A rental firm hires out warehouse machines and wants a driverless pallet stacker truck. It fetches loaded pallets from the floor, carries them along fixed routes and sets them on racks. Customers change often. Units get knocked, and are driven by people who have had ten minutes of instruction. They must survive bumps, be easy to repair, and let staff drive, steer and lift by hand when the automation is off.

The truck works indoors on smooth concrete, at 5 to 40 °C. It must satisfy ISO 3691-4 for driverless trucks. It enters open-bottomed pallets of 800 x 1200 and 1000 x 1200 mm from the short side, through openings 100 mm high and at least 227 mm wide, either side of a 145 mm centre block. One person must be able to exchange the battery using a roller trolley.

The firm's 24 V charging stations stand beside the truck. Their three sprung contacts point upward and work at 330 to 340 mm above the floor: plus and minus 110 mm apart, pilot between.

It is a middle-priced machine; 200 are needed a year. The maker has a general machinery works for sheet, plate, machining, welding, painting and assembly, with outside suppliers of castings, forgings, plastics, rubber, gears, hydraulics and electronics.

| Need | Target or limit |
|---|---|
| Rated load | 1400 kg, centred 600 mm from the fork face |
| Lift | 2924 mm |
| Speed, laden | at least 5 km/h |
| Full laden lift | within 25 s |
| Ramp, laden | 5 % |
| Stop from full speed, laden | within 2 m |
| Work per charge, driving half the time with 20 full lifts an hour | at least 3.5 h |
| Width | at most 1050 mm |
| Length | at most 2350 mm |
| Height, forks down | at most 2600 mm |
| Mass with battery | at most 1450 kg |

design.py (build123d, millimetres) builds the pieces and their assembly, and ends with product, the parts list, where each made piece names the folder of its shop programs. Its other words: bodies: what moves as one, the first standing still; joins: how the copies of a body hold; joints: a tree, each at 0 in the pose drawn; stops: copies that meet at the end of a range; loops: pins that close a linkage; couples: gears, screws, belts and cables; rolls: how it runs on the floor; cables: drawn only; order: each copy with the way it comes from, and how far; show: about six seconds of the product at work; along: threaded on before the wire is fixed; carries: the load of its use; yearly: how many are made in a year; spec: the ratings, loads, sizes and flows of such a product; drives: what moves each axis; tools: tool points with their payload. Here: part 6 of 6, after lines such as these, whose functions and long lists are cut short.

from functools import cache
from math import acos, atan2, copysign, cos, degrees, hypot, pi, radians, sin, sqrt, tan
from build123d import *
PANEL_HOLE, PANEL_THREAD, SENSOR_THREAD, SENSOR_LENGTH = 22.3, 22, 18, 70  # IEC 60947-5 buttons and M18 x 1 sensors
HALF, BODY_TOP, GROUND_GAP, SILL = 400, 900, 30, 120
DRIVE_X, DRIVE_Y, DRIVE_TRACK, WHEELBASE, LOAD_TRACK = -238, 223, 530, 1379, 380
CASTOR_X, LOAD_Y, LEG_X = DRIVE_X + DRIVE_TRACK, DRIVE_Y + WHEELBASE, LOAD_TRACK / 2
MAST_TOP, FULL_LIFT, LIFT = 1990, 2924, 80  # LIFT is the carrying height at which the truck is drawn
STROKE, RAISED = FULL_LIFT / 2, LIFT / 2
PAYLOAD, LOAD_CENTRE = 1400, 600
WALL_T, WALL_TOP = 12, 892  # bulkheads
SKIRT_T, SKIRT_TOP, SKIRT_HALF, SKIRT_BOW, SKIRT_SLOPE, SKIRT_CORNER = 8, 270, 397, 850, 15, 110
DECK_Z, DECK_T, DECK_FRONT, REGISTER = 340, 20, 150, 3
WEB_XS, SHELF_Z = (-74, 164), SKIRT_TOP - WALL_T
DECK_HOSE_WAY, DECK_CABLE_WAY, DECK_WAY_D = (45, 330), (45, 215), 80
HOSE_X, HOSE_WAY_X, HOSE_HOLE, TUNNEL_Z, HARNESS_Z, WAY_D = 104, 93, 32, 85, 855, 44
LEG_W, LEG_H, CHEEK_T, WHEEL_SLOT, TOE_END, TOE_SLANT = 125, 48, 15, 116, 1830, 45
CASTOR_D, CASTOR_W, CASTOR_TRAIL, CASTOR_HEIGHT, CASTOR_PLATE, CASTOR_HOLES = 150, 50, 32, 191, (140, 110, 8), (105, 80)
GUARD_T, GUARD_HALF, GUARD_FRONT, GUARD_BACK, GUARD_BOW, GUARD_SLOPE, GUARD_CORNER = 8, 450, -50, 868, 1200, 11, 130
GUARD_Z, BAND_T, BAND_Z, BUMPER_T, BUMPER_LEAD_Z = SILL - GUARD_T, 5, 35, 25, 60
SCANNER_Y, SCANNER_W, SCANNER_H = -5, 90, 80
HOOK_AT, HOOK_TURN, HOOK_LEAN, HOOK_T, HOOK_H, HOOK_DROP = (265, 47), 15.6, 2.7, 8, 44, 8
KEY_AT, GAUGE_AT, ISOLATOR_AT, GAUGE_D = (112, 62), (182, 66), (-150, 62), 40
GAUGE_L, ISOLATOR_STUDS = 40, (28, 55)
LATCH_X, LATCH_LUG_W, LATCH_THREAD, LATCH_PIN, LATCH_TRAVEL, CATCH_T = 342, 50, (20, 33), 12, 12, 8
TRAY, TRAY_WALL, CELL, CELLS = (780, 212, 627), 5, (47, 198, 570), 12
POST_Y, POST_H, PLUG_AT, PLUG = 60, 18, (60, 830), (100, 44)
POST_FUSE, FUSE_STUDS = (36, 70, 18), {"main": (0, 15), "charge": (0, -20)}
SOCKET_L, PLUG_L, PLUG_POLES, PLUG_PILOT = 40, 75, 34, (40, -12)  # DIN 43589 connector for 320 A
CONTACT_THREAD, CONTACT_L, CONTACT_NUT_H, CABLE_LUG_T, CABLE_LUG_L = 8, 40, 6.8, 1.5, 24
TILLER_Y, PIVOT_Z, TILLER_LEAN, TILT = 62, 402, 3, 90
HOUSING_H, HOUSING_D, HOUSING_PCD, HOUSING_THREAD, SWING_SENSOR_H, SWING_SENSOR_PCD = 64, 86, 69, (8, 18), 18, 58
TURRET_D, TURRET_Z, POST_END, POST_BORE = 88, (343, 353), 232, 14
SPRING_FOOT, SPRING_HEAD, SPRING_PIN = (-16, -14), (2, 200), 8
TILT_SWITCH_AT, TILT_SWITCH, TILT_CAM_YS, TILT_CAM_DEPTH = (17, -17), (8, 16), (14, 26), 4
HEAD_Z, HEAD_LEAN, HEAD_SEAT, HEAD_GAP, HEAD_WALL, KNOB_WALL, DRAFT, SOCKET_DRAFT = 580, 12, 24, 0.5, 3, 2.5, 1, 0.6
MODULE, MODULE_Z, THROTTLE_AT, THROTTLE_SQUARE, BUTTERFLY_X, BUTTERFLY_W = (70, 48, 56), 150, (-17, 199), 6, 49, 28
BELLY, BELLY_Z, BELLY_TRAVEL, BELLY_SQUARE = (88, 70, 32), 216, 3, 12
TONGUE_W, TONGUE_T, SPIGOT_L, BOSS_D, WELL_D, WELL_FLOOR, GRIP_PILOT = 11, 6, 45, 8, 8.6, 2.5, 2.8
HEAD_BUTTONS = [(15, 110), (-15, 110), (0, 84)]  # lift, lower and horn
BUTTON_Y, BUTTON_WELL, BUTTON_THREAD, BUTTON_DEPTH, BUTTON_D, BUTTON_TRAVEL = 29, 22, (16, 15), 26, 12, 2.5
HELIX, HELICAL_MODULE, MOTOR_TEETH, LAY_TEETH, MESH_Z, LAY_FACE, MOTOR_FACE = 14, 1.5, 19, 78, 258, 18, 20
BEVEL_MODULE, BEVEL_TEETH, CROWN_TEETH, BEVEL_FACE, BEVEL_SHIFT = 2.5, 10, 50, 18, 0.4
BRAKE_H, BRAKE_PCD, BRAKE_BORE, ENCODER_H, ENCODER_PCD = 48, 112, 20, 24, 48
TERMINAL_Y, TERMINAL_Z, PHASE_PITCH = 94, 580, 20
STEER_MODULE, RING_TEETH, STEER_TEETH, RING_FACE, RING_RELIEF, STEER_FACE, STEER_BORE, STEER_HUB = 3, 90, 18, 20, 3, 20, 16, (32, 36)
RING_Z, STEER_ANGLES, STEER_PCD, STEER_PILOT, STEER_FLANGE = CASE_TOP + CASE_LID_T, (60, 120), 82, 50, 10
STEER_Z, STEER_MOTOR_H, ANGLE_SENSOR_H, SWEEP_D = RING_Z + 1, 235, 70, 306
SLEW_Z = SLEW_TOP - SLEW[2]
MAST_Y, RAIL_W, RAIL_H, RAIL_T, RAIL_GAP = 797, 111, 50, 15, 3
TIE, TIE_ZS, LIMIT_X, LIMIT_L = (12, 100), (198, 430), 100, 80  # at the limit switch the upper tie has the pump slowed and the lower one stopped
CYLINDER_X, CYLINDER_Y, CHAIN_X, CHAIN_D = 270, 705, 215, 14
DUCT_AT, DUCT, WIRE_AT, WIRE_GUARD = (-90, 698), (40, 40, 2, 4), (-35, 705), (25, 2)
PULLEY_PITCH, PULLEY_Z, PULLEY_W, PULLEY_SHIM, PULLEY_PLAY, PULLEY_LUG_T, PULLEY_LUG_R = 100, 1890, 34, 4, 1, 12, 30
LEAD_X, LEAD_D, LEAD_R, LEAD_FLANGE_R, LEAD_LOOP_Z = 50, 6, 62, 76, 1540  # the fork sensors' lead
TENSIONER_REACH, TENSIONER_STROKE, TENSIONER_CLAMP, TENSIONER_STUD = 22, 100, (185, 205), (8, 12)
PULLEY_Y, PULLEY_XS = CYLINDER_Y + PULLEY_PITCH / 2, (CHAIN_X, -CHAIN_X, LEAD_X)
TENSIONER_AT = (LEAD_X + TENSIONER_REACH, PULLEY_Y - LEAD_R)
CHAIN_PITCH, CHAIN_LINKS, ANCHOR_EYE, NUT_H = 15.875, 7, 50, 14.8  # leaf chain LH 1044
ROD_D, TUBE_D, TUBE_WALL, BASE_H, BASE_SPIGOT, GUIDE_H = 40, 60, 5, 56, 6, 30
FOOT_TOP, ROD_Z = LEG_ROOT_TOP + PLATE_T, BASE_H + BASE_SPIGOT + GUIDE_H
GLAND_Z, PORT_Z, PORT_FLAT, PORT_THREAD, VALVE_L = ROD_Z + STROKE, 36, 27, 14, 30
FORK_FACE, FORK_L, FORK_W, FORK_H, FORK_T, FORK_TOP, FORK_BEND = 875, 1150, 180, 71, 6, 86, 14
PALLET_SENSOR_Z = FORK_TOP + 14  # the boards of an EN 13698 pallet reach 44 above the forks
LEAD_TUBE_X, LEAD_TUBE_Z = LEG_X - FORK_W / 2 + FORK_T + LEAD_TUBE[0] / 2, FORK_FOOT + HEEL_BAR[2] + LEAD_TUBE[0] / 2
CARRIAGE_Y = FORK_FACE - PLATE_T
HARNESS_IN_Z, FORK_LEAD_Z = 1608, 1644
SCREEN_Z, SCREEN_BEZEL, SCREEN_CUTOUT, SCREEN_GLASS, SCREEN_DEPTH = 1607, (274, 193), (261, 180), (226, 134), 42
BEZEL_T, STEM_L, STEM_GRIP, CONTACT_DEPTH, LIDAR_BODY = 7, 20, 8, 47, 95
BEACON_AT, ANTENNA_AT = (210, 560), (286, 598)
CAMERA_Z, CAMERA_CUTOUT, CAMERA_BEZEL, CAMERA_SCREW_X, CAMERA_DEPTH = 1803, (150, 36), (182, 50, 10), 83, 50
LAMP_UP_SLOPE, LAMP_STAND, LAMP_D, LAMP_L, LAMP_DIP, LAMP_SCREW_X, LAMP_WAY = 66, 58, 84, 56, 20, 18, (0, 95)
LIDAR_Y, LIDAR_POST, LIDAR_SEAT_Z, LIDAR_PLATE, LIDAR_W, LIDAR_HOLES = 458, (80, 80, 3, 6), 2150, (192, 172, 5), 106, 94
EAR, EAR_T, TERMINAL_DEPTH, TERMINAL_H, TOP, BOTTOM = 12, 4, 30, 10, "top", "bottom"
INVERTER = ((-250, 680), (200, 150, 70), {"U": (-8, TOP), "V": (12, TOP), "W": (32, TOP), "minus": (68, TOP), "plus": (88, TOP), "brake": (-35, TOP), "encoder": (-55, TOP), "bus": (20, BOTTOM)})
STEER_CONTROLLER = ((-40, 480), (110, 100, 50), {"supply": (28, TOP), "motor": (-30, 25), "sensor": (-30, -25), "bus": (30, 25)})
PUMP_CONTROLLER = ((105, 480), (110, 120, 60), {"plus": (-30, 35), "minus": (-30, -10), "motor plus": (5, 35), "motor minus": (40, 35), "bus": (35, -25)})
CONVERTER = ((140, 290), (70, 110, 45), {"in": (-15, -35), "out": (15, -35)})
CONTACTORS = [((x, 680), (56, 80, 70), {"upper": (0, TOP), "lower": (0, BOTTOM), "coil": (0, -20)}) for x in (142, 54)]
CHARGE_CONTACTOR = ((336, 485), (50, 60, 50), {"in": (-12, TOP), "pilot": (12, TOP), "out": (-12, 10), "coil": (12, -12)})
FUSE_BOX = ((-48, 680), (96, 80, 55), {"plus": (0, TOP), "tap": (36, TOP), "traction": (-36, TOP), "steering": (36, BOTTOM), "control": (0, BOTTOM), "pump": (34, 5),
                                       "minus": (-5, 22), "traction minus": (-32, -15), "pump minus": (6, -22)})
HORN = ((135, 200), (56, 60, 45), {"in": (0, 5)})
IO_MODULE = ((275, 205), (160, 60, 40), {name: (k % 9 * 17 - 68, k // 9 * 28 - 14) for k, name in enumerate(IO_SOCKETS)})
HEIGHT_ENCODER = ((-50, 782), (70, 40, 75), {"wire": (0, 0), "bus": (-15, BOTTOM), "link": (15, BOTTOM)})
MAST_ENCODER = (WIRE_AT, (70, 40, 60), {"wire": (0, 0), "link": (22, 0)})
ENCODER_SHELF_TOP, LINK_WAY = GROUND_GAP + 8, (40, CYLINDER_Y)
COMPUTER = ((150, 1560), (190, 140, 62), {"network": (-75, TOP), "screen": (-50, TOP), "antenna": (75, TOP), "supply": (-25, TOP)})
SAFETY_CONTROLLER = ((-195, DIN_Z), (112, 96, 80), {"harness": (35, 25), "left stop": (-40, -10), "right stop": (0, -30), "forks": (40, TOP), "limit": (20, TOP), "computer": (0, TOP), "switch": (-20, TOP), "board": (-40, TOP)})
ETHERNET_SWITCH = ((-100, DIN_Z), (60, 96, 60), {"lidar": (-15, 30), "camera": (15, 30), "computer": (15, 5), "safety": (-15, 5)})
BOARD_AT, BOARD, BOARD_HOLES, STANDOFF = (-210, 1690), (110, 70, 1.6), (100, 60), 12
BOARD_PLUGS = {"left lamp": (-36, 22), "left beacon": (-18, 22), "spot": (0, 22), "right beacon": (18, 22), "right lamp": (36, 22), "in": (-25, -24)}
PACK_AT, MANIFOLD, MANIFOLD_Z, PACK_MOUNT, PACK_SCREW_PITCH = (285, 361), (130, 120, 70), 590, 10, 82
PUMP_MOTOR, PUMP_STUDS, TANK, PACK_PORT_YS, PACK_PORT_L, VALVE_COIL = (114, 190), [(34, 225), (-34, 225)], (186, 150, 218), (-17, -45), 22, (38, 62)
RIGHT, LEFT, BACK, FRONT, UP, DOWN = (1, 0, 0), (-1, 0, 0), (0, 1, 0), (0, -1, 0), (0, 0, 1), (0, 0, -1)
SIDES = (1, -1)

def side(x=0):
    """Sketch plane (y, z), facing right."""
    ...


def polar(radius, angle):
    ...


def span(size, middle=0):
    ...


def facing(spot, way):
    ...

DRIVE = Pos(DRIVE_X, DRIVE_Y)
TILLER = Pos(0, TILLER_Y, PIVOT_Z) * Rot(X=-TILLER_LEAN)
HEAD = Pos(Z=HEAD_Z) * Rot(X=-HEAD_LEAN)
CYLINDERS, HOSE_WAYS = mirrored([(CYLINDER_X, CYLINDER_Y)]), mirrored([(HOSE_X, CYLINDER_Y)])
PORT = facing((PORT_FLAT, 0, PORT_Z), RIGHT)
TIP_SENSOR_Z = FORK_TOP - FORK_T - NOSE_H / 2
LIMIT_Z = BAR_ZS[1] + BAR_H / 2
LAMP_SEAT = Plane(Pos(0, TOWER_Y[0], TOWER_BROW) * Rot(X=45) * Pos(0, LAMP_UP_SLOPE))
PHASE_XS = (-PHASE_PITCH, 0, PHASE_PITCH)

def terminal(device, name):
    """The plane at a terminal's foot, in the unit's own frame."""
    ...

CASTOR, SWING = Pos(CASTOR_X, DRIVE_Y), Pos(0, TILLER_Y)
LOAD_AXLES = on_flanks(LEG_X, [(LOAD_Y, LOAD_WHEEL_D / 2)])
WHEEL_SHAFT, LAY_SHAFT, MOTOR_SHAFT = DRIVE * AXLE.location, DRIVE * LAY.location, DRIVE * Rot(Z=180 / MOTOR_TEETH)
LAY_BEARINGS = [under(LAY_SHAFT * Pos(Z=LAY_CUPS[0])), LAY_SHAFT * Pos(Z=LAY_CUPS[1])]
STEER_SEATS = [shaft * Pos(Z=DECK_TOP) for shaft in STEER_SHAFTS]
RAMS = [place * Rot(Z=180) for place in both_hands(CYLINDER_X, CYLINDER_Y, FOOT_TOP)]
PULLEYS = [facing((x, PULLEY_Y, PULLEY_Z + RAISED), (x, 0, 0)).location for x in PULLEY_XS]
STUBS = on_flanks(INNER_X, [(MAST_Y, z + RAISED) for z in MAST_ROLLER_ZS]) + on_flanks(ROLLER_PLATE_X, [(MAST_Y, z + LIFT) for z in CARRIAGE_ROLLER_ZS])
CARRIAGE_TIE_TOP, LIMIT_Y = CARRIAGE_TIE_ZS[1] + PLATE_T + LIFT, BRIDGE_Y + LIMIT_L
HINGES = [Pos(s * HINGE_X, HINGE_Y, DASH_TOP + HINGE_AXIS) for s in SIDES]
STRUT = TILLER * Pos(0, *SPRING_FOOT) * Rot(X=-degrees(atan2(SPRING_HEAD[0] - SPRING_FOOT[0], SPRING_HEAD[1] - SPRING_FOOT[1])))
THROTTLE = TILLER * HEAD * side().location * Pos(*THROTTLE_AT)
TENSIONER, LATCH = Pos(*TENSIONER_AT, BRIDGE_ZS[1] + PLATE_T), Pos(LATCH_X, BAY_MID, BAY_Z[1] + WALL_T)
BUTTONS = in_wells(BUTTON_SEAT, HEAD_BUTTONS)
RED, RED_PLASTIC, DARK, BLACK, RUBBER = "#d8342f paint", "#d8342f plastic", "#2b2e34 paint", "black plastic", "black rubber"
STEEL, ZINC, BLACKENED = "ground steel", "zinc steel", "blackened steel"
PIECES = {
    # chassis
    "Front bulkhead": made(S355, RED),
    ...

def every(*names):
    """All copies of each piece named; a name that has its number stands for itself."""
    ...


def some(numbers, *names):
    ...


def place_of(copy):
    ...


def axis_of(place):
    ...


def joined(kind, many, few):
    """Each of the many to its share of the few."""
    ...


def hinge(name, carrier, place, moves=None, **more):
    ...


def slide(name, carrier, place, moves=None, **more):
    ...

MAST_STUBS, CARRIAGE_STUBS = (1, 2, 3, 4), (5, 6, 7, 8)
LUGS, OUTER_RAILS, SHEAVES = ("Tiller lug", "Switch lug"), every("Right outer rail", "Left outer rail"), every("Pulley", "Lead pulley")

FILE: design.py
BUTTON_NAMES = ("lift button", "lower button", "horn button")
STUB_PARTS, ANCHOR_PARTS = ("Roller stub", "Thrust pad", "Pad shim", "Roller race", "Roller circlip"), ("Chain end", "Anchor nut", "Adjusting nut", "Lock nut")

BODIES = {
    "frame": every("Front bulkhead"),
    "drive unit": every("Gear case", "Lay cup", "Cup spacer", "Cup retainer", "Retainer screw", "Wheel cup", "Shaft seal", "Case cover", "Cover ring", "Cover bolt", "Oil plug", "Breather",
                        "Case dowel", "Case lid", "Lid bolt", "Nose ring", "Steering gear", "Slewing inner ring", "Traction stator", "Motor seal",
                        "Motor bolt", "Steering finger", "Finger bolt", "Brake body", "Brake screw", "Speed encoder", "Encoder screw"),
    "drive wheel": every("Wheel shaft", "Crown wheel", "Crown collar", "Crown spacer", "Wheel cone", "Hub key", "Wheel hub", "Hub washer", "Hub nut", "Drive rim", "Drive tyre", "Wheel bolt"),
    "lay shaft": every("Bevel pinion", "Lay cone", "Lay spacer", "Lay shim", "Lay key", "Lay gear", "Lay nut"),
    "traction rotor": every("Traction rotor", "Motor pinion", "Brake disc", "Encoder hub", "Encoder lock"),
    "steering pinion": every("Steering shaft") + some([1], "Steering pinion", "Pinion washer", "Pinion screw"),
    "sensor pinion": every("Angle shaft") + some([2], "Steering pinion", "Pinion washer", "Pinion screw"),
    "castor swivel": every("Castor fork"),
    "castor wheel": every("Castor wheel"),
    **{f"load wheel {k}": [f"Load wheel-{k}", f"Load tyre-{k}", *some([2 * k - 1, 2 * k], "Load bearing outer")] for k in (1, 2)},
    "inner mast": every("Inner rail", "Inner tie", "Top plate", "Wire end-1", "Pulley lug", "Pulley bearing inner", "Pulley shim", "Pulley pin", "Pulley circlip", "Pin lock", "Lift rod", "Rod guide", "Guide screw", "Rod screw")
    + some(MAST_STUBS, *STUB_PARTS),
    "carriage": every("Carriage plate", "Roller plate", "Carriage tie", "Carriage rib", "Heel rib", "Heel tie", "Fork", "Heel bar", "Fork tip", "Fork nose", "Lead tube", "Tube grommet",
                      "Tip sensor", "Tip nut", "Pallet sensor", "Pallet nut", "Junction box", "Junction gland", "Lead gland-2", "Junction screw", "Wire end-2")
    + some(CARRIAGE_STUBS, *STUB_PARTS) + some([3, 4], *ANCHOR_PARTS),
    **{f"roller {k}": [f"Mast roller-{k}"] for k in MAST_STUBS + CARRIAGE_STUBS},
    **{f"pulley {k}": [wheel, f"Pulley bearing outer-{k}"] for k, wheel in enumerate(SHEAVES, 1)},
    "tensioner": every("Tensioner rod"),
    "tiller post": every("Tiller post", "Post bearing inner", "Post circlip", "Sensor hub", "Sensor lock", "Swing stop", "Tiller lug", "Switch lug", "Pivot bush", "Anchor pin", "Tilt switch", "Tilt nut"),
    "tiller": every("Tiller foot", "Tiller arm", "Pivot pin", "Pivot lock", "Spring pin", "Tiller yoke", "Front shell", "Rear shell", "Head screw", "Grip screw", "Arm screw",
                    "Tiller module", "Module screw", "Head button", "Button nut"),
    "spring rod": every("Spring rod"),
    "spring tube": every("Spring tube"),
    "throttle": every("Throttle shaft", "Right butterfly", "Left butterfly", "Butterfly screw"),
    "belly button": every("Belly plunger", "Belly button"),
    **{name: [cap] for name, cap in zip(BUTTON_NAMES, every("Button cap"))},
    "battery lid": every("Battery lid", "Lid leaf", "Leaf screw", "Leaf nut"),
    "battery latch": every("Latch pin"),
}

JOINS = [
    # MAG fillet welds
    *joined("weld", ("Right frame", "Left frame", "Battery floor", "Deck", "Drive plate", "Web", "Leg"), "Front bulkhead"),
    *joined("weld", ("Right frame", "Left frame", "Battery floor", "Leg", "Lid ledge", "Encoder shelf"), "Rear bulkhead"),
    *joined("weld", "Latch lug", "Right frame"), *joined("weld", "Battery stop", "Left frame"),
    *joined("weld", ("Right frame", "Web", "Castor column"), "Deck"), *joined("weld", ("Left frame", "Web-1", "Deck", "Stop block"), "Drive plate"),
    *joined("weld", ("Right frame", "Left frame", "Tiller shelf", "Castor seat"), "Skirt"),
    *joined("weld", "Web", "Tiller shelf"), *joined("weld", ("Web-2", "Castor column"), "Castor seat"), *joined("weld", "Panel lug", ("Right frame", "Left frame")),
    *joined("weld", "Wheel cheek", "Leg"), *joined("weld", "Wheel cheek", "Toe"),
    *joined("weld", ("Guard band", "Scanner shield"), "Guard plate"), *joined("weld", "Shield cap", "Scanner shield"),
    *[join for rail in OUTER_RAILS for join in joined("weld", ("Mast foot", "Bridge", "Anchor bar", "Bridge bar"), rail)],
    *[join for bridge in every("Bridge") for join in joined("weld", ("Cable duct", "Wire guard"), bridge)], *joined("weld", "Anchor bar", "Bridge-2"),
    *[join for rail in every("Inner rail") for join in joined("weld", ("Inner tie", "Top plate"), rail)],
    *joined("weld", "Pulley lug", "Top plate"), *joined("weld", "Roller stub", ("Inner rail", "Roller plate")),
    *joined("weld", ("Roller plate", "Carriage tie", "Carriage rib", "Heel rib", "Heel tie", "Fork", "Heel bar"), "Carriage plate"),
    *joined("weld", "Heel rib", "Carriage tie-1"), *joined("weld", "Heel tie", "Heel rib"), *joined("weld", "Heel tie", "Roller plate"),
    *[join for name in ("Heel bar", "Fork tip", "Fork nose", "Lead tube") for join in joined("weld", name, "Fork")], *joined("weld", "Fork nose", "Fork tip"),
    *[join for tie in every("Carriage tie") for join in joined("weld", ("Roller plate", "Carriage rib"), tie)],
    *joined("weld", "Cylinder base", "Cylinder tube"), *joined("weld", "Cylinder collar", "Cylinder tube"),
    *joined("weld", (*LUGS, "Swing stop"), "Tiller post"), *joined("weld", "Tiller arm", "Tiller foot"),
    *joined("weld", "Box cheek", "Box frame"), *joined("weld", ("Tower floor", "Tower side", "Lidar post"), "Tower hood"), *joined("weld", "Tower side", "Tower floor"), *joined("weld", "Lidar seat", "Lidar post"),
    # press fits
    *joined("press", "Load bearing outer", "Load wheel"), *joined("press", "Pulley bearing outer", SHEAVES), *joined("press", "Post bearing outer", "Tiller housing"),
    *joined("press", "Axle pin", "Load axle"), *joined("press", "Thrust pad", "Roller stub"), *joined("press", "Rod wiper", "Gland"),
    *joined("press", ("Wheel cup-1", "Shaft seal", "Case dowel"), "Gear case"), *joined("press", "Wheel cup-2", "Case cover"), *joined("press", "Motor seal", "Traction stator"),
    *joined("press", ("Lay cone", "Lay gear"), "Bevel pinion"), *joined("press", ("Wheel cone", "Crown wheel"), "Wheel shaft"), *joined("press", ("Motor pinion", "Brake disc"), "Traction rotor"),
    *joined("press", "Pivot bush", LUGS), *joined("press", LUGS, "Anchor pin"), *joined("press", "Spring pin", "Tiller arm"),
    *joined("press", some([1, 2], "Tube grommet"), "Carriage plate"), *joined("press", some([3, 4], "Tube grommet"), "Lead tube"),
    *joined("press", "Cover nut", "Dash"), *joined("press", ("Camera nut", "Lamp nut"), "Tower hood"),
    *joined("press", "Battery plug", "Battery socket"),  # its sprung contacts hold it, and a hand pulls it
    # bonded and clipped
    *joined("snap", "Pulley circlip", "Pulley pin"), *joined("snap", "Roller circlip", "Roller stub"), *joined("snap", "Post circlip", "Tiller post"),
    *joined("snap", "Rod seal", "Gland"), *joined("glue", "Bumper", "Guard band"), *joined("glue", "Dash gasket", "Dash"), *joined("glue", "Belly button", "Belly plunger"),
    *joined("glue", "Cover hook", "Front cover"), *joined("clamp", ("Safety controller", "Ethernet switch"), "Din rail"),
]

TRAVEL = [-RAISED, STROKE - RAISED]
JOINTS = [
    hinge("steering", "frame", DRIVE * Pos(Z=SLEW_Z), "drive unit", range=[-90, 90]),
    hinge("traction", "drive unit", WHEEL_SHAFT, "drive wheel"),
    # the carriage rides as far on the inner mast as that rises, 2 x 1462 = 2924 at the forks
    slide("lift", "frame", Pos(0, MAST_Y, BODY_TOP), "inner mast", range=TRAVEL),
    slide("carriage", "inner mast", Pos(0, MAST_Y, CARRIAGE_TIE_TOP), range=TRAVEL),
    hinge("tiller swing", "frame", SWING * Pos(Z=SKIRT_TOP), "tiller post", range=[-90, 90], holds_by="hand"),
    hinge("tiller tilt", "tiller post", TILLER * side().location, "tiller", range=[0, TILT], holds_by="hand"),  # let go, the gas spring raises it to its stop
    hinge("spring rod", "tiller post", STRUT * side().location),
    slide("spring tube", "spring rod", STRUT, range=[-37, 3]),
    hinge("throttle", "tiller", THROTTLE, range=[-25, 25], holds_by="hand"),  # a spring in the module centres it
    slide("belly button", "tiller", TILLER * HEAD * Pos(Z=BELLY_Z), range=[-BELLY_TRAVEL, 0], holds_by="hand"),  # a spring in the module returns it
    *[slide(name, "tiller", button, range=[-BUTTON_TRAVEL, 0], holds_by="hand") for name, button in zip(BUTTON_NAMES, BUTTONS)],  # each has its own spring
    slide("battery latch", "frame", LATCH, range=[0, LATCH_TRAVEL], holds_by="hand"),  # its own spring drops it
    slide("tensioner", "frame", TENSIONER * Pos(Z=TENSIONER_STROKE), range=list(span(TENSIONER_STROKE)), holds_by="load"),  # the lead draws it out as the chains wear
    hinge("battery lid", "frame", HINGES[0] * side().location, range=[0, 172], holds_by=["Fixed leaf-1", "Lid leaf-1"]),
    hinge("lay shaft", "drive unit", LAY_BEARINGS[1]),
    hinge("traction rotor", "drive unit", DRIVE * Pos(Z=DECK_Z)),
    hinge("steering pinion", "frame", STEER_SEATS[0]),
    hinge("sensor pinion", "frame", STEER_SEATS[1]),
    hinge("castor swivel", "frame", CASTOR * Pos(Z=CASTOR_HEIGHT)),
    hinge("castor wheel", "castor swivel", place_of("Castor wheel-1")),
    *[hinge(f"load wheel {k}", "frame", axle) for k, axle in enumerate(LOAD_AXLES, 1)],
    *[hinge(f"roller {k}", "inner mast" if k in MAST_STUBS else "carriage", stub) for k, stub in enumerate(STUBS, 1)],
    *[hinge(f"pulley {k}", "inner mast", pulley) for k, pulley in enumerate(PULLEYS, 1)],
]

COUPLES = [
    {"follows": "lay shaft", "drive": "traction", "ratio": CROWN_TEETH / BEVEL_TEETH, "between": ["Bevel pinion-1", "Crown wheel-1"]},
    {"follows": "traction rotor", "drive": "lay shaft", "ratio": -LAY_TEETH / MOTOR_TEETH, "between": ["Motor pinion-1", "Lay gear-1"]},
    {"follows": "steering pinion", "drive": "steering", "ratio": -RING_TEETH / STEER_TEETH, "between": ["Steering pinion-1", "Steering gear-1"]},
    {"follows": "sensor pinion", "drive": "steering", "ratio": -RING_TEETH / STEER_TEETH, "between": ["Steering pinion-2", "Steering gear-1"]},
    {"follows": "carriage", "drive": "lift", "ratio": 1, "cable": True},  # two leaf chains over the pulleys
]


# ---------------------------------------------------------------- order of assembly
def put(*names, way=None, travel=150):
    return {"put": every(*names), **({"from": list(way), "travel": travel} if way else {})}


def carried(*names, path):
    """In several straight moves, listed from its place outward."""
    return {"put": every(*names), "path": [list(move) for move in path]}


def fit(*names, travel=60):
    """Screws, nuts and other pieces that go in along their own z: a step for each name and way."""
    steps = []
    for name in names:
        ways = {}
        for copy in every(name):
            ways.setdefault(tuple(round(v, 6) + 0 for v in axis_of(place_of(copy))), []).append(copy)
        steps += [put(*same, way=way, travel=travel) for way, same in ways.items()]
    return steps


def paired(numbers, *names, travel=60, back=False):
    """The parts of one bought unit go in together."""
    return [put(*some([k], *names), way=tuple(axis_of(place_of(f"{names[0]}-{k}")) * (-1 if back else 1)), travel=travel) for k in numbers]


def group(name, steps, way=None, travel=300, path=None):
    return [{"group": name, "steps": steps}, carried(f"@{name}", path=path) if path else put(f"@{name}", way=way, travel=travel)]


def rollers(numbers):
    return [*paired(numbers, "Mast roller", "Roller race"), *fit(*some(numbers, "Roller circlip", "Pad shim", "Thrust pad"))]


def anchored(k):
    return [*group(f"chain end {k}", [put(f"Chain end-{k}"), put(f"Anchor nut-{k}", way=DOWN)], UP, 400), *fit(f"Adjusting nut-{k}", f"Lock nut-{k}", travel=40)]


def load_wheel(k):
    ends = [2 * k - 1, 2 * k]
    return [*group(f"load wheel set {k}", [put(f"Load wheel-{k}", f"Load tyre-{k}"), *fit(f"Load spacer-{k}", travel=100), *paired(ends, "Load bearing outer", "Load bearing inner"), *fit(*some(ends, "String guard"))], UP),
            *fit(f"Load axle-{k}", f"Axle pin-{k}", travel=150)]


def pulley(k):
    ends = [2 * k - 1, 2 * k]
    return [*group(f"pulley set {k}", [put(SHEAVES[k - 1]), *paired([k], "Pulley bearing outer", "Pulley bearing inner"), *fit(*some(ends, "Pulley shim"))], FRONT),
            carried(f"Pulley pin-{k}", path=[axis_of(place_of(f"Pulley pin-{k}")) * -70, (0, -200, 0)]), carried(f"Pulley circlip-{k}", path=[axis_of(place_of(f"Pulley pin-{k}")) * 10, (0, -200, 0)]),
            *fit(*some(ends, "Pin lock"))]


def cylinder(k):
    """The seals go over the rod's end on a taper sleeve."""
    base, tube, collar, rod, guide, guide_screw, gland, gland_ring, seal, wiper = some([k], "Cylinder base", "Cylinder tube", "Cylinder collar", "Lift rod", "Rod guide", "Guide screw", "Gland", "Gland ring", "Rod seal", "Rod wiper")
    return group(f"cylinder {k}", [
        put(tube), put(base, way=DOWN), put(collar, way=UP), *fit(f"Bleed plug-{k}"),
        *group(f"plunger {k}", [put(rod), put(guide, way=DOWN), *fit(guide_screw)], UP, 1700),
        *group(f"gland set {k}", [put(gland), put(gland_ring, way=DOWN), put(seal, way=UP), put(wiper, way=UP)], UP, 450)], UP, 1800)


CHASSIS_STEPS = [
    put("Front bulkhead"), put("Leg", way=DOWN), put("Battery floor", way=BACK, travel=300), put("Rear bulkhead", way=UP, travel=900), put("Right frame", way=RIGHT), put("Left frame", way=LEFT),
    put("Web", way=FRONT, travel=450), put("Skirt", way=FRONT, travel=450), put("Tiller shelf", way=UP, travel=700), put("Castor seat", way=UP, travel=750), put("Castor column", way=UP, travel=750),
    put("Deck", way=UP, travel=600), put("Drive plate", way=UP, travel=600), put("Stop block", way=UP, travel=600), put("Panel lug", way=FRONT, travel=400),
    put("Wheel cheek", way=UP), put("Toe", way=BACK), put("Lid ledge", way=UP), put("Encoder shelf", way=BACK), put("Battery stop", "Latch lug", way=LEFT),
    *load_wheel(1), *load_wheel(2),
    put("Castor shim", way=DOWN, travel=250), put("Castor plate", "Castor fork", "Castor wheel", way=DOWN, travel=250), *fit("Castor bolt", travel=250),
]
DRIVE_STEPS = [
    *group("drive", [
        put("Gear case"),
        *group("wheel shaft set", [put("Wheel shaft"), *fit("Crown collar", "Crown wheel", "Crown spacer", travel=150), *paired([1, 2], "Wheel cup", "Wheel cone", travel=100, back=True)], RIGHT),
        *group("lay shaft set", [put("Bevel pinion"), put("Lay shim-1", way=UP), *paired([1], "Lay cup", "Lay cone", travel=100, back=True), *fit("Lay spacer", "Cup spacer", "Lay shim-2", travel=100),
                                 *paired([2], "Lay cup", "Lay cone"), *[carried(f"Lay key-{k}", path=[(4 * s, 0, 0), (0, 0, 60)]) for k, s in enumerate(SIDES, 1)]], UP),
        *fit("Cup retainer", "Retainer screw"), put("Lay gear", way=UP), *fit("Lay nut"),
        *group("cover set", [put("Case cover"), put("Cover ring", way=LEFT)], RIGHT), *fit("Cover bolt", "Oil plug", "Breather"),
        put("Shaft seal", way=LEFT), put("Hub key", way=BACK), put("Wheel hub", way=LEFT), *fit("Hub washer", "Hub nut"), put("Drive rim", "Drive tyre", way=LEFT), *fit("Wheel bolt"),
        *fit("Case dowel", "Case lid", "Lid bolt", "Nose ring", "Steering gear"), put("Slewing inner ring", "Slewing outer ring", way=UP),
        {"group": "motor", "steps": [put("Traction stator", "Traction rotor"), put("Motor seal", way=DOWN), put("Motor pinion", way=DOWN)]},
        {**put("@motor", way=UP), "lead": pi * HELICAL_MODULE * MOTOR_TEETH / sin(radians(HELIX)), "at": list(DRIVE.position)},
        put("Steering finger", way=FRONT), *fit("Motor bolt", "Finger bolt", travel=330), put("Brake body", "Brake disc", way=UP), *fit("Brake screw", travel=100),
        *fit("Encoder hub", "Encoder lock", "Speed encoder", "Encoder screw")], DOWN, 700),
    *fit("Slewing bolt", travel=600),
    put("Steering motor", "Steering shaft", way=UP, travel=650), put("Angle sensor", "Angle shaft", way=UP, travel=650), *fit("Steering screw", travel=600),
    put("Steering pinion", way=DOWN, travel=350), *fit("Pinion washer", "Pinion screw", travel=350), carried("Inverter", path=[(0, -12, 0), (0, 0, 350)]), *fit("Inverter screw", travel=450),
    put("Lead cleat-1", way=UP), put("Lead cleat-2", way=FRONT, travel=450), *fit("Cleat screw", travel=450),
]
MAST_STEPS = [
    *fit("Height encoder", "Height encoder screw", travel=150),
    *group("mast", [
        put("Right outer rail"), put("Mast foot", "Bridge", way=FRONT), put("Left outer rail", way=BACK), put("Cable duct", "Wire guard", way=FRONT), put("Anchor bar", "Bridge bar", way=FRONT), *fit("Duct grommet", "Hose grommet"),
        *cylinder(1), *cylinder(2), *fit("Foot screw"), *[carried(f"Burst valve-{k}", path=[(-s * 20, 0, 0), (0, -150, 0)]) for k, s in enumerate(SIDES, 1)],
        *anchored(1), *anchored(2), put("Mast encoder", way=FRONT), *fit("Mast encoder screw"), put("Tensioner", "Tensioner rod", way=UP, travel=300), put("Limit switch", way=FRONT), put("Limit nut", way=BACK),
        *group("inner stage", [
            put("Inner rail-1"), put("Inner tie", way=FRONT), put("Inner rail-2", way=LEFT), put("Top plate", way=UP), put("Pulley lug", way=FRONT), *fit(*some(MAST_STUBS, "Roller stub"), "Wire end-1"),
            *rollers(MAST_STUBS), *pulley(1), *pulley(2), *pulley(3),
            *group("fork carriage", [
                put("Carriage plate"), put("Roller plate", way=FRONT), put("Carriage tie", way=FRONT), put("Carriage rib", "Heel rib", way=FRONT), put("Heel tie", way=FRONT),
                put("Fork", way=BACK), put("Lead tube", way=DOWN), put("Heel bar", way=DOWN), put("Fork tip", way=BACK), put("Fork nose", way=DOWN), *fit(*some(CARRIAGE_STUBS, "Roller stub"), "Wire end-2"),
                *rollers(CARRIAGE_STUBS), *anchored(3), *anchored(4), *fit("Tip sensor", "Pallet sensor", "Tip nut", "Pallet nut", travel=100), *fit("Tube grommet", travel=30),
                *group("junction set", [put("Junction box"), *fit("Junction gland", "Lead gland-2")], UP, 350), *fit("Junction screw", travel=350)], DOWN, 600)], UP, 2000),
        *fit("Rod screw")], UP, 950),
    put("Mast shim", way=UP, travel=750), *fit("Mast bolt", "Wall grommet"),
]
POWER_STEPS = [
    *group("controller set", [put("Controller plate"), *fit("Steering controller", "Pump controller", "Contactor", "Fuse box", "Unit screw", travel=100)], FRONT, 450), *fit("Plate bolt", travel=450),
    *fit("Pack mount", travel=450), *group("power pack", [put("Manifold", "Pump motor", "Oil tank"), *fit("Tie bolt", travel=250)], FRONT, 450),
    *fit("Pack bolt", "Battery socket", "Socket screw", travel=450), put("Converter", way=FRONT, travel=400), *fit("Deck grommet", "Horn", "Input module", "Deck screw", travel=550),
]
BATTERY_STEPS = [
    carried("Roller track", path=[(0, 0, 25), (850, 0, 0)]), *fit("Track screw", travel=800),
    *group("battery", [
        put("Battery tray"), *paired(range(1, CELLS + 1), "Cell", travel=650), *fit("Cell link", "Post fuse"), *fit("Charge contactor", "Shelf screw", "Charging apron", travel=180),
        *group("charging set", [put("Charging block"), *fit("Charge contact"), *[carried(name, path=[(0, 0, 22), (-60, 0, 0)]) for name in ("Contact nut", "Cable lug", "Lug nut")]], RIGHT),
        *fit("Block washer", "Block screw")], RIGHT, 850),
    carried("Battery plug", path=[(0, 40, 0), (0, 0, 150)]), put("Latch body", "Latch pin", way=UP),
]
HEAD_FRONT = tuple(-Plane(TILLER * HEAD).y_dir)
TILLER_STEPS = [
    *group("tiller set", [
        put("Tiller post"), put(*LUGS, way=UP), put("Swing stop", way=DOWN), put("Pivot bush-1", way=LEFT), put("Pivot bush-2", way=RIGHT),
        *fit("Tilt switch"), carried("Tilt nut", path=[(-8, 0, 0), (0, 60, 0)]), put("Spring rod", "Spring tube", way=FRONT), *fit("Anchor pin"),
        *group("arm", [put("Tiller foot"), *fit("Tiller arm", "Pivot lock")], tuple(axis_of(STRUT))), *fit("Pivot pin", "Spring pin", travel=120),  # the lock is tightened with the arm lowered
        *group("head", [
            put("Rear shell"), *paired([1, 2, 3], "Head button", "Button cap"), *fit("Button nut"),
            put("Tiller module", "Throttle shaft", "Belly plunger", way=HEAD_FRONT), *fit("Module screw"), put("Tiller yoke", way=HEAD_FRONT), put("Front shell", way=HEAD_FRONT),
            *fit("Head screw", "Grip screw", "Belly button"), put("Right butterfly", way=RIGHT), put("Left butterfly", way=LEFT), *fit("Butterfly screw")], tuple(axis_of(TILLER))), *fit("Arm screw")], UP),
    *fit("Post circlip", travel=300), *paired([1], "Swing sensor", "Sensor hub", travel=300), *fit("Sensor lock", travel=40), *fit("Sensor screw", travel=300),
]
COVER_STEPS = [
    *group("tiller bearing", [put("Tiller housing"), *paired([1, 2], "Post bearing outer", "Post bearing inner")], UP), *fit("Housing bolt", travel=300),
    put("Cowl", way=FRONT, travel=300), *fit("Cowl screw", travel=300),
    *group("dash set", [put("Dash"), *fit("Cover nut", "Key switch", "Isolator knob", "Gauge", "Dash nut", "Gauge nut", "Dash gasket"), *paired([1], "Isolator", back=True),
                        put("Battery lid", way=UP), *paired([1, 2], "Fixed leaf", "Lid leaf"), *fit("Hinge screw", "Leaf screw", "Hinge nut", "Leaf nut")], UP), *fit("Dash screw"),
    {"group": "cover", "steps": [put("Front cover"), put("Cover hook", way=BACK)]},
    {**carried("@cover", path=[(0, 0, HOOK_DROP + 1), (0, -300, 0)]), "turn": {"at": [0, 20, SKIRT_TOP], "axis": RIGHT, "angle": 3}},
    *fit("Cover washer", "Cover screw"), put("Right panel", way=RIGHT), put("Left panel", way=LEFT), *fit("Panel screw"),
]
KIT_STEPS = [
    *group("guard", [put("Guard plate"), put("Guard band", way=DOWN), put("Scanner shield", way=UP), put("Shield cap", way=UP), put("Bumper", way=FRONT, travel=1000), put("Floor scanner", way=BACK), *fit("Scanner screw")], DOWN),
    *fit("Guard bolt", travel=150), put("Mast screen", way=FRONT), *fit("Screen washer", "Screen screw"), put("Right bracket", way=RIGHT), put("Left bracket", way=LEFT), *fit("Bracket bolt"),
    *group("control box", [
        put("Box frame"), put("Box cheek-1", way=RIGHT), put("Box cheek-2", way=LEFT),
        *group("tower", [
            put("Tower hood"), *fit("Camera nut", "Lamp nut"), put("Tower floor", way=DOWN), *fit("Lidar post", "Lidar seat", travel=250), put("Tower side-1", way=LEFT), put("Tower side-2", way=RIGHT),
            *fit("Camera", "Camera screw", "Lamp grommet", "Lamp bracket", "Lamp screw", travel=100), put("Spot lamp", "Spot lens", way=FRONT), *fit("Lamp pivot"),
            put("Lidar", "Lidar head", way=UP), *fit("Lidar screw", "Guard pillar", "Pillar screw", "Lidar cap", "Cap screw")], UP),
        *fit("Tower screw", "Tower grommet", "Beacon", "Antenna", "Roof nut"), *fit("Harness gland", "Lead gland-1", "Computer", "Computer screw", "Standoff", "Signal board", "Board screw", travel=230),
        *group("rail set", [put("Din rail"), put("Safety controller", way=LEFT), put("Ethernet switch", way=RIGHT)], FRONT), *fit("Rail screw", travel=230)], FRONT),
    *fit("Box washer", "Box bolt", "Box grommet", travel=230),
    *group("box front", [put("Box cover"), put("Touch screen", "Screen glass", way=FRONT), *fit("Screen clamp", "Clamp screw", travel=230), *fit("Stop button", "Side lamp", "Side nut"), *paired([1, 2], "Stop contacts", back=True)], FRONT),
    *fit("Box screw"),
]


# ---------------------------------------------------------------- cables, hoses and chains
BEND = 3.6  # bend radius in diameters
BATTERY_PLUS, BATTERY_MINUS, PLUS, MINUS, PHASE = (14, "red rubber"), (14, RUBBER), (10, "red rubber"), (10, RUBBER), (10, "orange rubber")  # 50 and 25 mm2
HARNESS, SUPPLY, CHARGE, SIGNAL, THIN, DATA, HOSE = (13, RUBBER), (8, RUBBER), (7, RUBBER), (5, "grey rubber"), (3, RUBBER), (5, "green rubber"), (13, RUBBER)


def end_at(copy, spot, way):
    """Where a cable leaves a copy, given in that piece's frame."""
    body = next((name for name, members in BODIES.items() if copy in members), "frame")
    return body, Plane(place_of(copy) * facing(spot, way).location)


def terminals(copy, device):
    return {name: end_at(copy, terminal(device, name).offset(TERMINAL_H).origin, terminal(device, name).z_dir) for name in device[2]}


def to(x=None, y=None, z=None, on=None):
    """The next corner of a run; what is left out stays as it was, and `on` names the body that carries the run from there."""
    return (x, y, z), on


def run(kind, start, *moves):
    """A cable from one end round its corners to the other, which it meets square."""
    (size, finish), (last_body, end) = kind, moves[-1]
    corners = [(start[0], start[1].origin)]
    for spot, body in moves[:-1]:
        corners.append((body or corners[-1][0], Vector(*[old if new is None else new for new, old in zip(spot, corners[-1][1])])))
    approach = end.offset(end.to_local_coords(corners[-1][1]).Z).origin
    if (approach - corners[-1][1]).length > BEND * size:
        corners.append((last_body, approach))
    corners.append((last_body, end.origin))
    legs = [b - a for (_, a), (_, b) in zip(corners, corners[1:])]
    wanted = [0, *[BEND * size * tan(radians(a.get_angle(b)) / 2) for a, b in zip(legs, legs[1:])], 0]
    shares = [min(1, leg.length / (a + b or 1)) for leg, a, b in zip(legs, wanted, wanted[1:])]
    points = [(*corners[0], legs[0])]
    for k, (body, spot) in enumerate(corners[1:-1]):
        reach = wanted[k + 1] * min(shares[k], shares[k + 1])
        points += [(body, spot - legs[k].normalized() * reach, legs[k]), (body, spot + legs[k + 1].normalized() * reach, legs[k + 1])]
    points.append((*corners[-1], legs[-1]))
    distinct = [points[0], *[b for a, b in zip(points, points[1:]) if (b[1] - a[1]).length > 0.5]]
    return {"d": size, "finish": finish, "through": [[body, list(spot), list(way.normalized())] for body, spot, way in distinct]}


def over_pulley(x, radius):
    return [["inner mast", list(Vector(x, PULLEY_Y, PULLEY_Z + RAISED) + (0, *polar(radius, angle))), [0, *polar(1, angle - 90)]] for angle in (180, 135, 90, 45, 0)]


def lift_chain(k):
    fixed, moving = (list((place_of(f"Chain end-{n}") * Pos(Z=ANCHOR_EYE + CHAIN_LINKS * CHAIN_PITCH + CHAIN_D / 2)).position) for n in (k, k + 2))
    return {"d": CHAIN_D, "finish": BLACKENED, "through": [["frame", fixed, UP], *over_pulley(fixed[0], PULLEY_PITCH / 2), ["carriage", moving, DOWN]]}


def power_cables():
    plus = {name: end_at("Post fuse-1", (*spot, POST_FUSE[2]), UP) for name, spot in FUSE_STUDS.items()}
    minus = end_at(f"Cell-{CELLS}", (0, POST_Y, POST_H), UP)
    poles = [*[(x, 0) for x in span(PLUG_POLES)], PLUG_PILOT]
    plug = [end_at("Battery plug-1", (*spot, -WALL_T - PLUG_L), DOWN) for spot in poles]
    socket = [end_at("Battery socket-1", (*spot, SOCKET_L), UP) for spot in poles]
    isolator = [end_at("Isolator-1", (25 + TERMINAL_H, v, -ISOLATOR_STUDS[1]), RIGHT) for v in span(ISOLATOR_STUDS[0])]
    tap = end_at("Isolator-1", (25 + TERMINAL_H / 2, -ISOLATOR_STUDS[0] / 2 - 7, -ISOLATOR_STUDS[1]), FRONT)
    motor = [end_at("Pump motor-1", (-PUMP_MOTOR[0] / 2 - TERMINAL_H, *spot), LEFT) for spot in PUMP_STUDS]
    lugs, charge = [end_at(lug, (0, -CABLE_LUG_L, CABLE_LUG_T / 2), FRONT) for lug in every("Cable lug")], terminals("Charge contactor-1", CHARGE_CONTACTOR)
    return [
        run(BATTERY_PLUS, plus["main"], to(z=PLUG_AT[1]), plug[0]), run(BATTERY_MINUS, minus, to(z=PLUG_AT[1]), plug[1]),
        run(CHARGE, lugs[0], to(x=324), to(z=450), to(y=562, z=560), charge["in"]), run(CHARGE, charge["out"], to(z=801), plus["charge"]), run(CHARGE, lugs[1], to(x=320), to(z=800), minus),
        run(SIGNAL, lugs[2], to(x=348), charge["pilot"]), run(SIGNAL, charge["coil"], to(z=818), to(200, 545), plug[2]), run(SIGNAL, socket[2], to(y=355), to(175, 300, 850), to(330, 270), to(343, 191, 730), SOCKETS["charge"]),
        run(BATTERY_PLUS, socket[0], isolator[1]), run(BATTERY_PLUS, isolator[0], to(x=50), to(142, 300), FIRST["upper"]), run(BATTERY_PLUS, FIRST["lower"], to(z=580), SECOND["lower"]),
        run(BATTERY_PLUS, SECOND["upper"], to(z=782), FUSES["plus"]), run(BATTERY_MINUS, socket[1], to(y=300), FUSES["minus"]),
        run(PLUS, FUSES["traction"], to(z=805), TRACTION["plus"]), run(MINUS, TRACTION["minus"], to(z=832), to(x=-80, y=315), FUSES["traction minus"]),
        run(PLUS, FUSES["pump"], to(y=290), PUMP["plus"]), run(MINUS, FUSES["pump minus"], to(y=275), PUMP["minus"]),
        run(PLUS, PUMP["motor plus"], to(y=290), to(z=680), to(180, 330, 740), to(y=395, z=815), motor[0]), run(MINUS, PUMP["motor minus"], to(y=290), to(x=178, z=600), to(z=740), motor[1]),
        run(SUPPLY, FUSES["steering"], STEERING["supply"]), run(CHARGE, tap, to(y=214, z=740), to(-40, 214, 715), to(-12, 260, 775), FUSES["tap"]), run(SUPPLY, FUSES["control"], to(z=565), to(y=255), CONTROL["in"]),
    ]


def drive_cables():
    """The motor's leads rise along the steering axis, where they twist."""
    return [
        *[run(PHASE, end_at("Traction stator-1", (x, TERMINAL_Y, TERMINAL_Z + TERMINAL_H), UP), to(z=655), to(y=DRIVE_Y + 20, z=695), to(z=850, on="frame"), TRACTION[name]) for name, x in zip("UVW", PHASE_XS)],
        run(SIGNAL, end_at("Brake body-1", (-42, 0, BRAKE_H), UP), to(z=680), to(x=DRIVE_X - 10, z=700), to(z=830, on="frame"), to(x=-285), TRACTION["brake"]),
        run(SIGNAL, end_at("Speed encoder-1", (0, 0, ENCODER_H), UP), to(z=840, on="frame"), to(x=-305), TRACTION["encoder"]),
        run(SUPPLY, end_at("Steering motor-1", (*polar(26, -STEER_ANGLES[0]), STEER_MOTOR_H - 12), polar(1, -STEER_ANGLES[0])), to(x=-70), to(y=300), STEERING["motor"]),
        run(SIGNAL, end_at("Angle sensor-1", (0, 0, ANGLE_SENSOR_H), UP), to(z=455), to(x=-300, y=318), STEERING["sensor"]),
    ]


def body_cables():
    """From the input module's sockets; the first six go down through the deck."""
    down = [[to(z=440 + 8 * k), to(x=DECK_CABLE_WAY[0] + 20 - 10 * k)] for k in range(5)]
    in_tiller = lambda spot, body: to(*(TILLER * Pos(spot)).position, on=body)
    return [
        run(SIGNAL, SOCKETS["tiller"], *down[0], to(z=212), to(0, TILLER_Y), to(z=TURRET_Z[1], on="tiller post"), in_tiller((0, 26, -20), "tiller post"), in_tiller((0, 26, 8), "tiller"), in_tiller((0, 13, 30), "tiller"),
            in_tiller((0, 13, 70), "tiller"), in_tiller((20, 13, 120), "tiller"), in_tiller((20, 13, 260), "tiller"), in_tiller((0, 0, 420), "tiller"), in_tiller((0, 0, HEAD_Z), "tiller"),
            end_at("Tiller module-1", (0, 0, MODULE_Z), DOWN)),
        *[run(THIN, end_at(button, (0, 7, 4 - BUTTON_DEPTH), BACK), end_at("Tiller module-1", (-x, BUTTON_Y + WELL_FLOOR + 4 - BUTTON_DEPTH, MODULE_Z), DOWN)) for button, (x, _) in zip(every("Head button"), HEAD_BUTTONS)],
        run(THIN, SOCKETS["tilt"], to(z=432), to(x=DECK_CABLE_WAY[0] + 22), to(z=204), to(-4.5, TILLER_Y), to(z=TURRET_Z[1], on="tiller post"), in_tiller((-6, *TILT_SWITCH_AT), "tiller post"),
            end_at("Tilt switch-1", (0, 0, -TILT_SWITCH[1]), DOWN)),
        run(SIGNAL, SOCKETS["swing"], *down[1], to(z=SHELF_Z - SWING_SENSOR_H / 2), to(0, 130), end_at("Swing sensor-1", (0, -35, SWING_SENSOR_H / 2), FRONT)),
        run(SIGNAL, SOCKETS["scanner"], *down[2], to(z=SILL + 20), to(0, 110), end_at("Floor scanner-1", (0, SCANNER_W / 2, 20), BACK)),
        run(SIGNAL, SOCKETS["bumper"], *down[3], to(z=BUMPER_LEAD_Z), to(0, 60), end_at("Bumper-1", (0, GUARD_FRONT, BUMPER_LEAD_Z), BACK)),
        run(SIGNAL, SOCKETS["height"], *down[4], to(z=TUNNEL_Z), to(WIRE_AT[0], 300), to(y=470), to(y=530, z=60), to(y=610), to(y=680, z=78), to(-65, 720, 68), HEIGHT["bus"]),
        run(SIGNAL, MAST_HEIGHT["link"], to(z=250), to(*LINK_WAY), to(z=68), HEIGHT["link"]),
        run(SIGNAL, SOCKETS["horn"], to(z=482), terminals("Horn-1", HORN)["in"]),
        run(SIGNAL, SOCKETS["key"], to(z=705), to(KEY_AT[0], 205), end_at("Key switch-1", (0, 0, -STEM_L), DOWN)),
        run(SIGNAL, SOCKETS["gauge"], to(z=718), to(GAUGE_AT[0], 260), end_at("Gauge-1", (0, 0, -GAUGE_L), DOWN)),
        run(SUPPLY, SOCKETS["supply"], to(z=497), CONTROL["out"]), run(SIGNAL, SOCKETS["steering"], to(z=512), STEERING["bus"]),
        run(SIGNAL, SOCKETS["inverter"], to(z=550), to(x=-100), to(y=410), to(x=-230), TRACTION["bus"]),
        run(SIGNAL, SOCKETS["coil 1"], to(z=645), FIRST["coil"]), run(SIGNAL, SOCKETS["coil 2"], to(z=675), SECOND["coil"]), run(SIGNAL, SOCKETS["pump"], to(z=455), PUMP["bus"]),
        run(SIGNAL, SOCKETS["valve"], to(z=520), to(PACK_AT[0], 255, 570), end_at("Manifold-1", (0, -106, (MANIFOLD[2] - VALVE_COIL[0]) / 2), DOWN)),
        run(HARNESS, SOCKETS["harness"], to(z=750), to(DUCT_AT[0], 275), to(z=HARNESS_Z), to(y=DUCT_AT[1]), to(z=HARNESS_IN_Z), to(y=500), SAFETY["harness"]),
    ]


def mast_cables():
    """Chains, hoses, draw wires, and the fork sensors' lead, which hangs in a loop under its tensioner and runs from there over the third pulley."""
    ports = [end_at("Manifold-1", (-MANIFOLD[0] / 2 - PACK_PORT_L, y, MANIFOLD[2] / 2), LEFT) for y in PACK_PORT_YS]
    clamp = end_at("Tensioner rod-1", (-TENSIONER_REACH, 0, TENSIONER_CLAMP[0]), DOWN)
    fork_lead = run((LEAD_D, RUBBER), SAFETY["forks"], to(z=FORK_LEAD_Z), to(y=548), to(x=0), to(y=TENSIONER_AT[1]), to(z=LEAD_LOOP_Z), to(x=LEAD_X), clamp)
    fork_lead["through"] += [*over_pulley(LEAD_X, LEAD_R), ["carriage", list(place_of("Lead gland-2").position), DOWN]]
    wire_ends = [end_at(copy, (0, 0, TERMINAL_H), UP) for copy in every("Wire end")]
    return [
        lift_chain(1), lift_chain(2), fork_lead,
        *[run(HOSE, port, to(x=DECK_HOSE_WAY[0] + 8 * s), to(z=TUNNEL_Z), to(y=480), to(s * 80, 610), to(*way), to(z=FOOT_TOP + PORT_Z), end_at(valve, (0, 0, VALVE_L), UP))
          for valve, s, port, way in zip(every("Burst valve"), SIDES, ports, HOSE_WAYS)],
        *[run((1, STEEL), encoder["wire"], end) for encoder, end in zip((MAST_HEIGHT, HEIGHT), wire_ends)],
        run(SIGNAL, end_at("Junction box-1", (0, -3, TERMINAL_H), DOWN), to(z=PALLET_SENSOR_Z + LIFT), to(y=776), end_at("Pallet sensor-1", (0, 0, -SENSOR_LENGTH), DOWN)),
        *[run(SIGNAL, end_at("Junction box-1", (2.6 * s, 1.5, TERMINAL_H), DOWN), to(z=LEAD_TUBE_Z + LIFT), to(s * LEAD_TUBE_X, CARRIAGE_Y - 22),
              to(y=TOE_END + 25), to(s * LEG_X, TOE_END + 90, TIP_SENSOR_Z + LIFT), end_at(f"Tip sensor-{k}", (0, 0, -SENSOR_LENGTH), DOWN)) for k, s in enumerate(SIDES, 1)],
    ]


def box_cables():
    switch, computer = terminals("Ethernet switch-1", ETHERNET_SWITCH), terminals("Computer-1", COMPUTER)
    board = {name: end_at("Signal board-1", (*spot, BOARD[2]), UP) for name, spot in BOARD_PLUGS.items()}
    stem = lambda copy: end_at(copy, (0, 0, -STEM_L), DOWN)
    through_hood = lambda height: to(*LAMP_SEAT.from_local_coords((*LAMP_WAY, height)))
    return [
        run(SIGNAL, SAFETY["right stop"], to(y=490), end_at("Stop contacts-1", (0, 19, 9 - CONTACT_DEPTH), BACK)),
        run(SIGNAL, SAFETY["left stop"], to(y=495), end_at("Stop contacts-2", (0, -19, 9 - CONTACT_DEPTH), FRONT)),
        run(SIGNAL, SAFETY["limit"], to(z=1625), to(y=575, z=1690), to(x=LIMIT_X, y=600, z=LIMIT_Z), end_at("Limit switch-1", (0, 0, -LIMIT_L), DOWN)),
        run(SIGNAL, SAFETY["computer"], to(z=1620), to(y=560, z=1680), to(x=125), computer["supply"]),
        run(DATA, SAFETY["switch"], to(z=1612), to(y=542), to(x=-130, z=1585), switch["safety"]),
        run(SIGNAL, SAFETY["board"], to(z=1605), to(y=585, z=1630), board["in"]),
        run(DATA, switch["lidar"], to(y=530), to(-8, 512), to(z=1850), to(0, LIDAR_Y, 1930), end_at("Lidar-1", (0, 0, 0), DOWN)),
        run(DATA, switch["camera"], to(y=545), to(6, 515), to(z=CAMERA_Z), end_at("Camera-1", (0, 0, -CAMERA_DEPTH), DOWN)),
        run(DATA, switch["computer"], to(y=545), to(x=40), to(z=1665), computer["network"]),
        run(DATA, computer["screen"], to(z=1665), to(y=520), end_at("Touch screen-1", (100, 0, -SCREEN_DEPTH), DOWN)),
        run(SIGNAL, computer["antenna"], to(z=1680), stem("Antenna-1")),
        run(SIGNAL, board["left lamp"], stem("Side lamp-2")), run(SIGNAL, board["right lamp"], stem("Side lamp-1")),
        run(SIGNAL, board["left beacon"], stem("Beacon-2")), run(SIGNAL, board["right beacon"], to(y=BEACON_AT[1]), stem("Beacon-1")),
        run(SIGNAL, board["spot"], to(-200, 520), to(-14, 488), to(z=1820), through_hood(-120), through_hood(14), end_at("Spot lamp-1", (0, 0, -LAMP_L / 2), DOWN)),
    ]


FUSES, PUMP, MAST_HEIGHT = terminals("Fuse box-1", FUSE_BOX), terminals("Pump controller-1", PUMP_CONTROLLER), terminals("Mast encoder-1", MAST_ENCODER)
FIRST, SECOND = map(terminals, every("Contactor"), CONTACTORS)
TRACTION, STEERING, CONTROL = terminals("Inverter-1", INVERTER), terminals("Steering controller-1", STEER_CONTROLLER), terminals("Converter-1", CONVERTER)
SOCKETS, SAFETY, HEIGHT = terminals("Input module-1", IO_MODULE), terminals("Safety controller-1", SAFETY_CONTROLLER), terminals("Height encoder-1", HEIGHT_ENCODER)

product = {
    "name": "Autonomous pallet stacker truck",
    "yearly": 200,
    "pieces": {name: entry if "bought" in entry else {"folder": name.lower().replace(" ", "_"), **entry} for name, entry in PIECES.items()},
    "bodies": BODIES,
    "joins": JOINS,
    "joints": JOINTS,
    "couples": COUPLES,
    "loops": [{"between": ["spring tube", "tiller"], "at": list((TILLER * Pos(0, *SPRING_HEAD)).position), "axis": RIGHT}],
    "stops": [
        {"joint": "lift", "at": TRAVEL[0], "between": ["Rod guide-1", "Cylinder base-1"]},
        {"joint": "lift", "at": TRAVEL[1], "between": ["Rod guide-1", "Gland-1"]},
        *[{"joint": "steering", "at": 90 * s, "between": ["Steering finger-1", f"Stop block-{k}"]} for k, s in enumerate(SIDES, 1)],
        *[{"joint": "tiller swing", "at": angle, "between": ["Swing stop-1", "Tiller housing-1"]} for angle in (-90, 90)],
        {"joint": "tiller tilt", "at": 0, "between": ["Tiller foot-1", "Tiller lug-1"]},
        {"joint": "tiller tilt", "at": TILT, "between": ["Tiller foot-1", "Tiller lug-1"]},
        {"joint": "battery lid", "at": 0, "between": ["Battery lid-1", "Lid ledge-1"]},
    ],
    "drives": [
        # 7.8 N m x 20.5 x 0.94
        {"joint": "traction", "by": ["Traction stator-1", "Traction rotor-1"], "rated": 150, "peak": 450, "speed": 828, "brake": True},
        # 38 N m x 5 x 0.95
        {"joint": "steering", "by": ["Steering motor-1", "Steering shaft-1"], "rated": 180, "peak": 300, "speed": 72},
        # both 40 mm plungers at 140 bar, relief at 160 bar, 12 l/min; its brake is the pack's check valve with the two hose-burst valves
        {"joint": "lift", "by": ["Cylinder tube-1", "Lift rod-1"], "rated": 35000, "peak": 40000, "speed": 80, "brake": True},
    ],
    "rolls": {"along": FRONT, "wheels": [["traction", "Drive tyre-1"], ["castor wheel", "Castor wheel-1"], ["load wheel 1", "Load tyre-1"], ["load wheel 2", "Load tyre-2"]], "driven_by": "traction"},
    "tools": [{"on": "Fork-1", "at": [0, FORK_FACE + LOAD_CENTRE, FORK_TOP + LIFT], "payload_kg": PAYLOAD}],
    "carries": [{"on": every("Fork"), "newtons": round(PAYLOAD * 9.81)}],
    # Supply rails
    #   battery 24 V, 250 Ah: 300 A post fuse, 320 A plug, 350 A isolator, two 350 A contactors in series, fuse box, in 50 mm2
    #     the controllers share 300 A: driving takes 250 + 40 + 10 at most; while the pump runs the truck only creeps, 190 + 60 + 40 + 10
    #   charging 60 A: contacts, charge contactor and 80 A fuse on the plus post, in 10 mm2; it closes only while the pilot contact touches the station
    #   traction 24 V, 110 A, held to 250 A peak: 200 A fuse, inverter, in 25 mm2; the motor's phases take 120 A, and 340 A at peak torque, in 25 mm2
    #   pump 24 V, 165 A at 15 % duty, 190 A on the relief valve: 200 A fuse, pump controller, pump motor, in 25 mm2
    #   steering 24 V, 16 A, 40 A peak: 40 A fuse, steering controller, in 2 x 4 mm2
    #   control 24 V, 10 A, tapped ahead of the contactors: 15 A fuse, isolated converter, input module, harness, safety controller, and from there computer, Ethernet switch and signal board
    # Drivers and inputs
    #   inverter: traction motor (U, V, W), brake (2 cores), speed encoder (4 cores); steering controller: steering motor with its encoder, angle sensor;
    #   pump controller: pump motor, with ramps and a creep speed; all three on CAN
    #   input module: tiller module with its lift, lower and horn buttons, tilt switch, swing sensor, floor scanner, bumper, both draw-wire encoders, horn, key, gauge,
    #     both contactors' coils and mirror contacts, lowering valve, and through the plug's pilot contacts the charge contactor and the station's pilot
    #   the height encoder reads the forks; if it strays 10 from twice the mast encoder's travel in one move, the chains are slack, and lowering and driving stop
    #   safety controller: two stop buttons (two channels each), mast limit switch, pallet and fork tip sensors through the junction box
    #   a stop button, the scanner or the bumper drops both contactors, either of which cuts traction, pump and steering, and shuts the lowering valve; without current the spring brake closes
    #   forks first and in tight turns, where the scanner does not look, the safety controller holds the truck to 0.3 m/s
    #   Ethernet switch: lidar and camera with their power; computer: touch screen, antenna; signal board: spot lamp, two beacons, two side lamps (2 cores each)
    "cables": [*power_cables(), *drive_cables(), *body_cables(), *mast_cables(), *box_cables()],
    # the battery comes whole, and bearing cups are pressed home before their cones go in
    "order": [*CHASSIS_STEPS, *POWER_STEPS, *DRIVE_STEPS, *MAST_STEPS, *BATTERY_STEPS, *COVER_STEPS, *TILLER_STEPS, *KIT_STEPS],
    "show": [
        {"move": {"lift": TRAVEL[0]}, "light": True, "seconds": 0.5},
        {"move": {"traction": -360}, "seconds": 1},
        {"move": {"lift": 0}, "seconds": 0.5},
        {"move": {"traction": 0}, "seconds": 1},
        {"move": {"lift": TRAVEL[1]}, "seconds": 2},
        {"move": {"lift": 0}, "seconds": 1.5},
        {"move": {"steering": 60, "tiller swing": 60, "tiller tilt": 50}, "seconds": 1},
        {"move": {"steering": 0, "tiller swing": 0, "tiller tilt": 0}, "seconds": 1},
    ],
    "spec": {
        "grams": 1280000, "volts": 24, "size": [2 * (GUARD_HALF + BUMPER_T), 2100, 2320],
        "flows": [{"of": "oil", "bar": 160, "in": list((ram * PORT.offset(VALVE_L - 2).location).position), "out": list((ram * Pos(Z=ROD_Z - GUIDE_H + RAISED / 2)).position), "bore": 6} for ram in RAMS],
    },
}
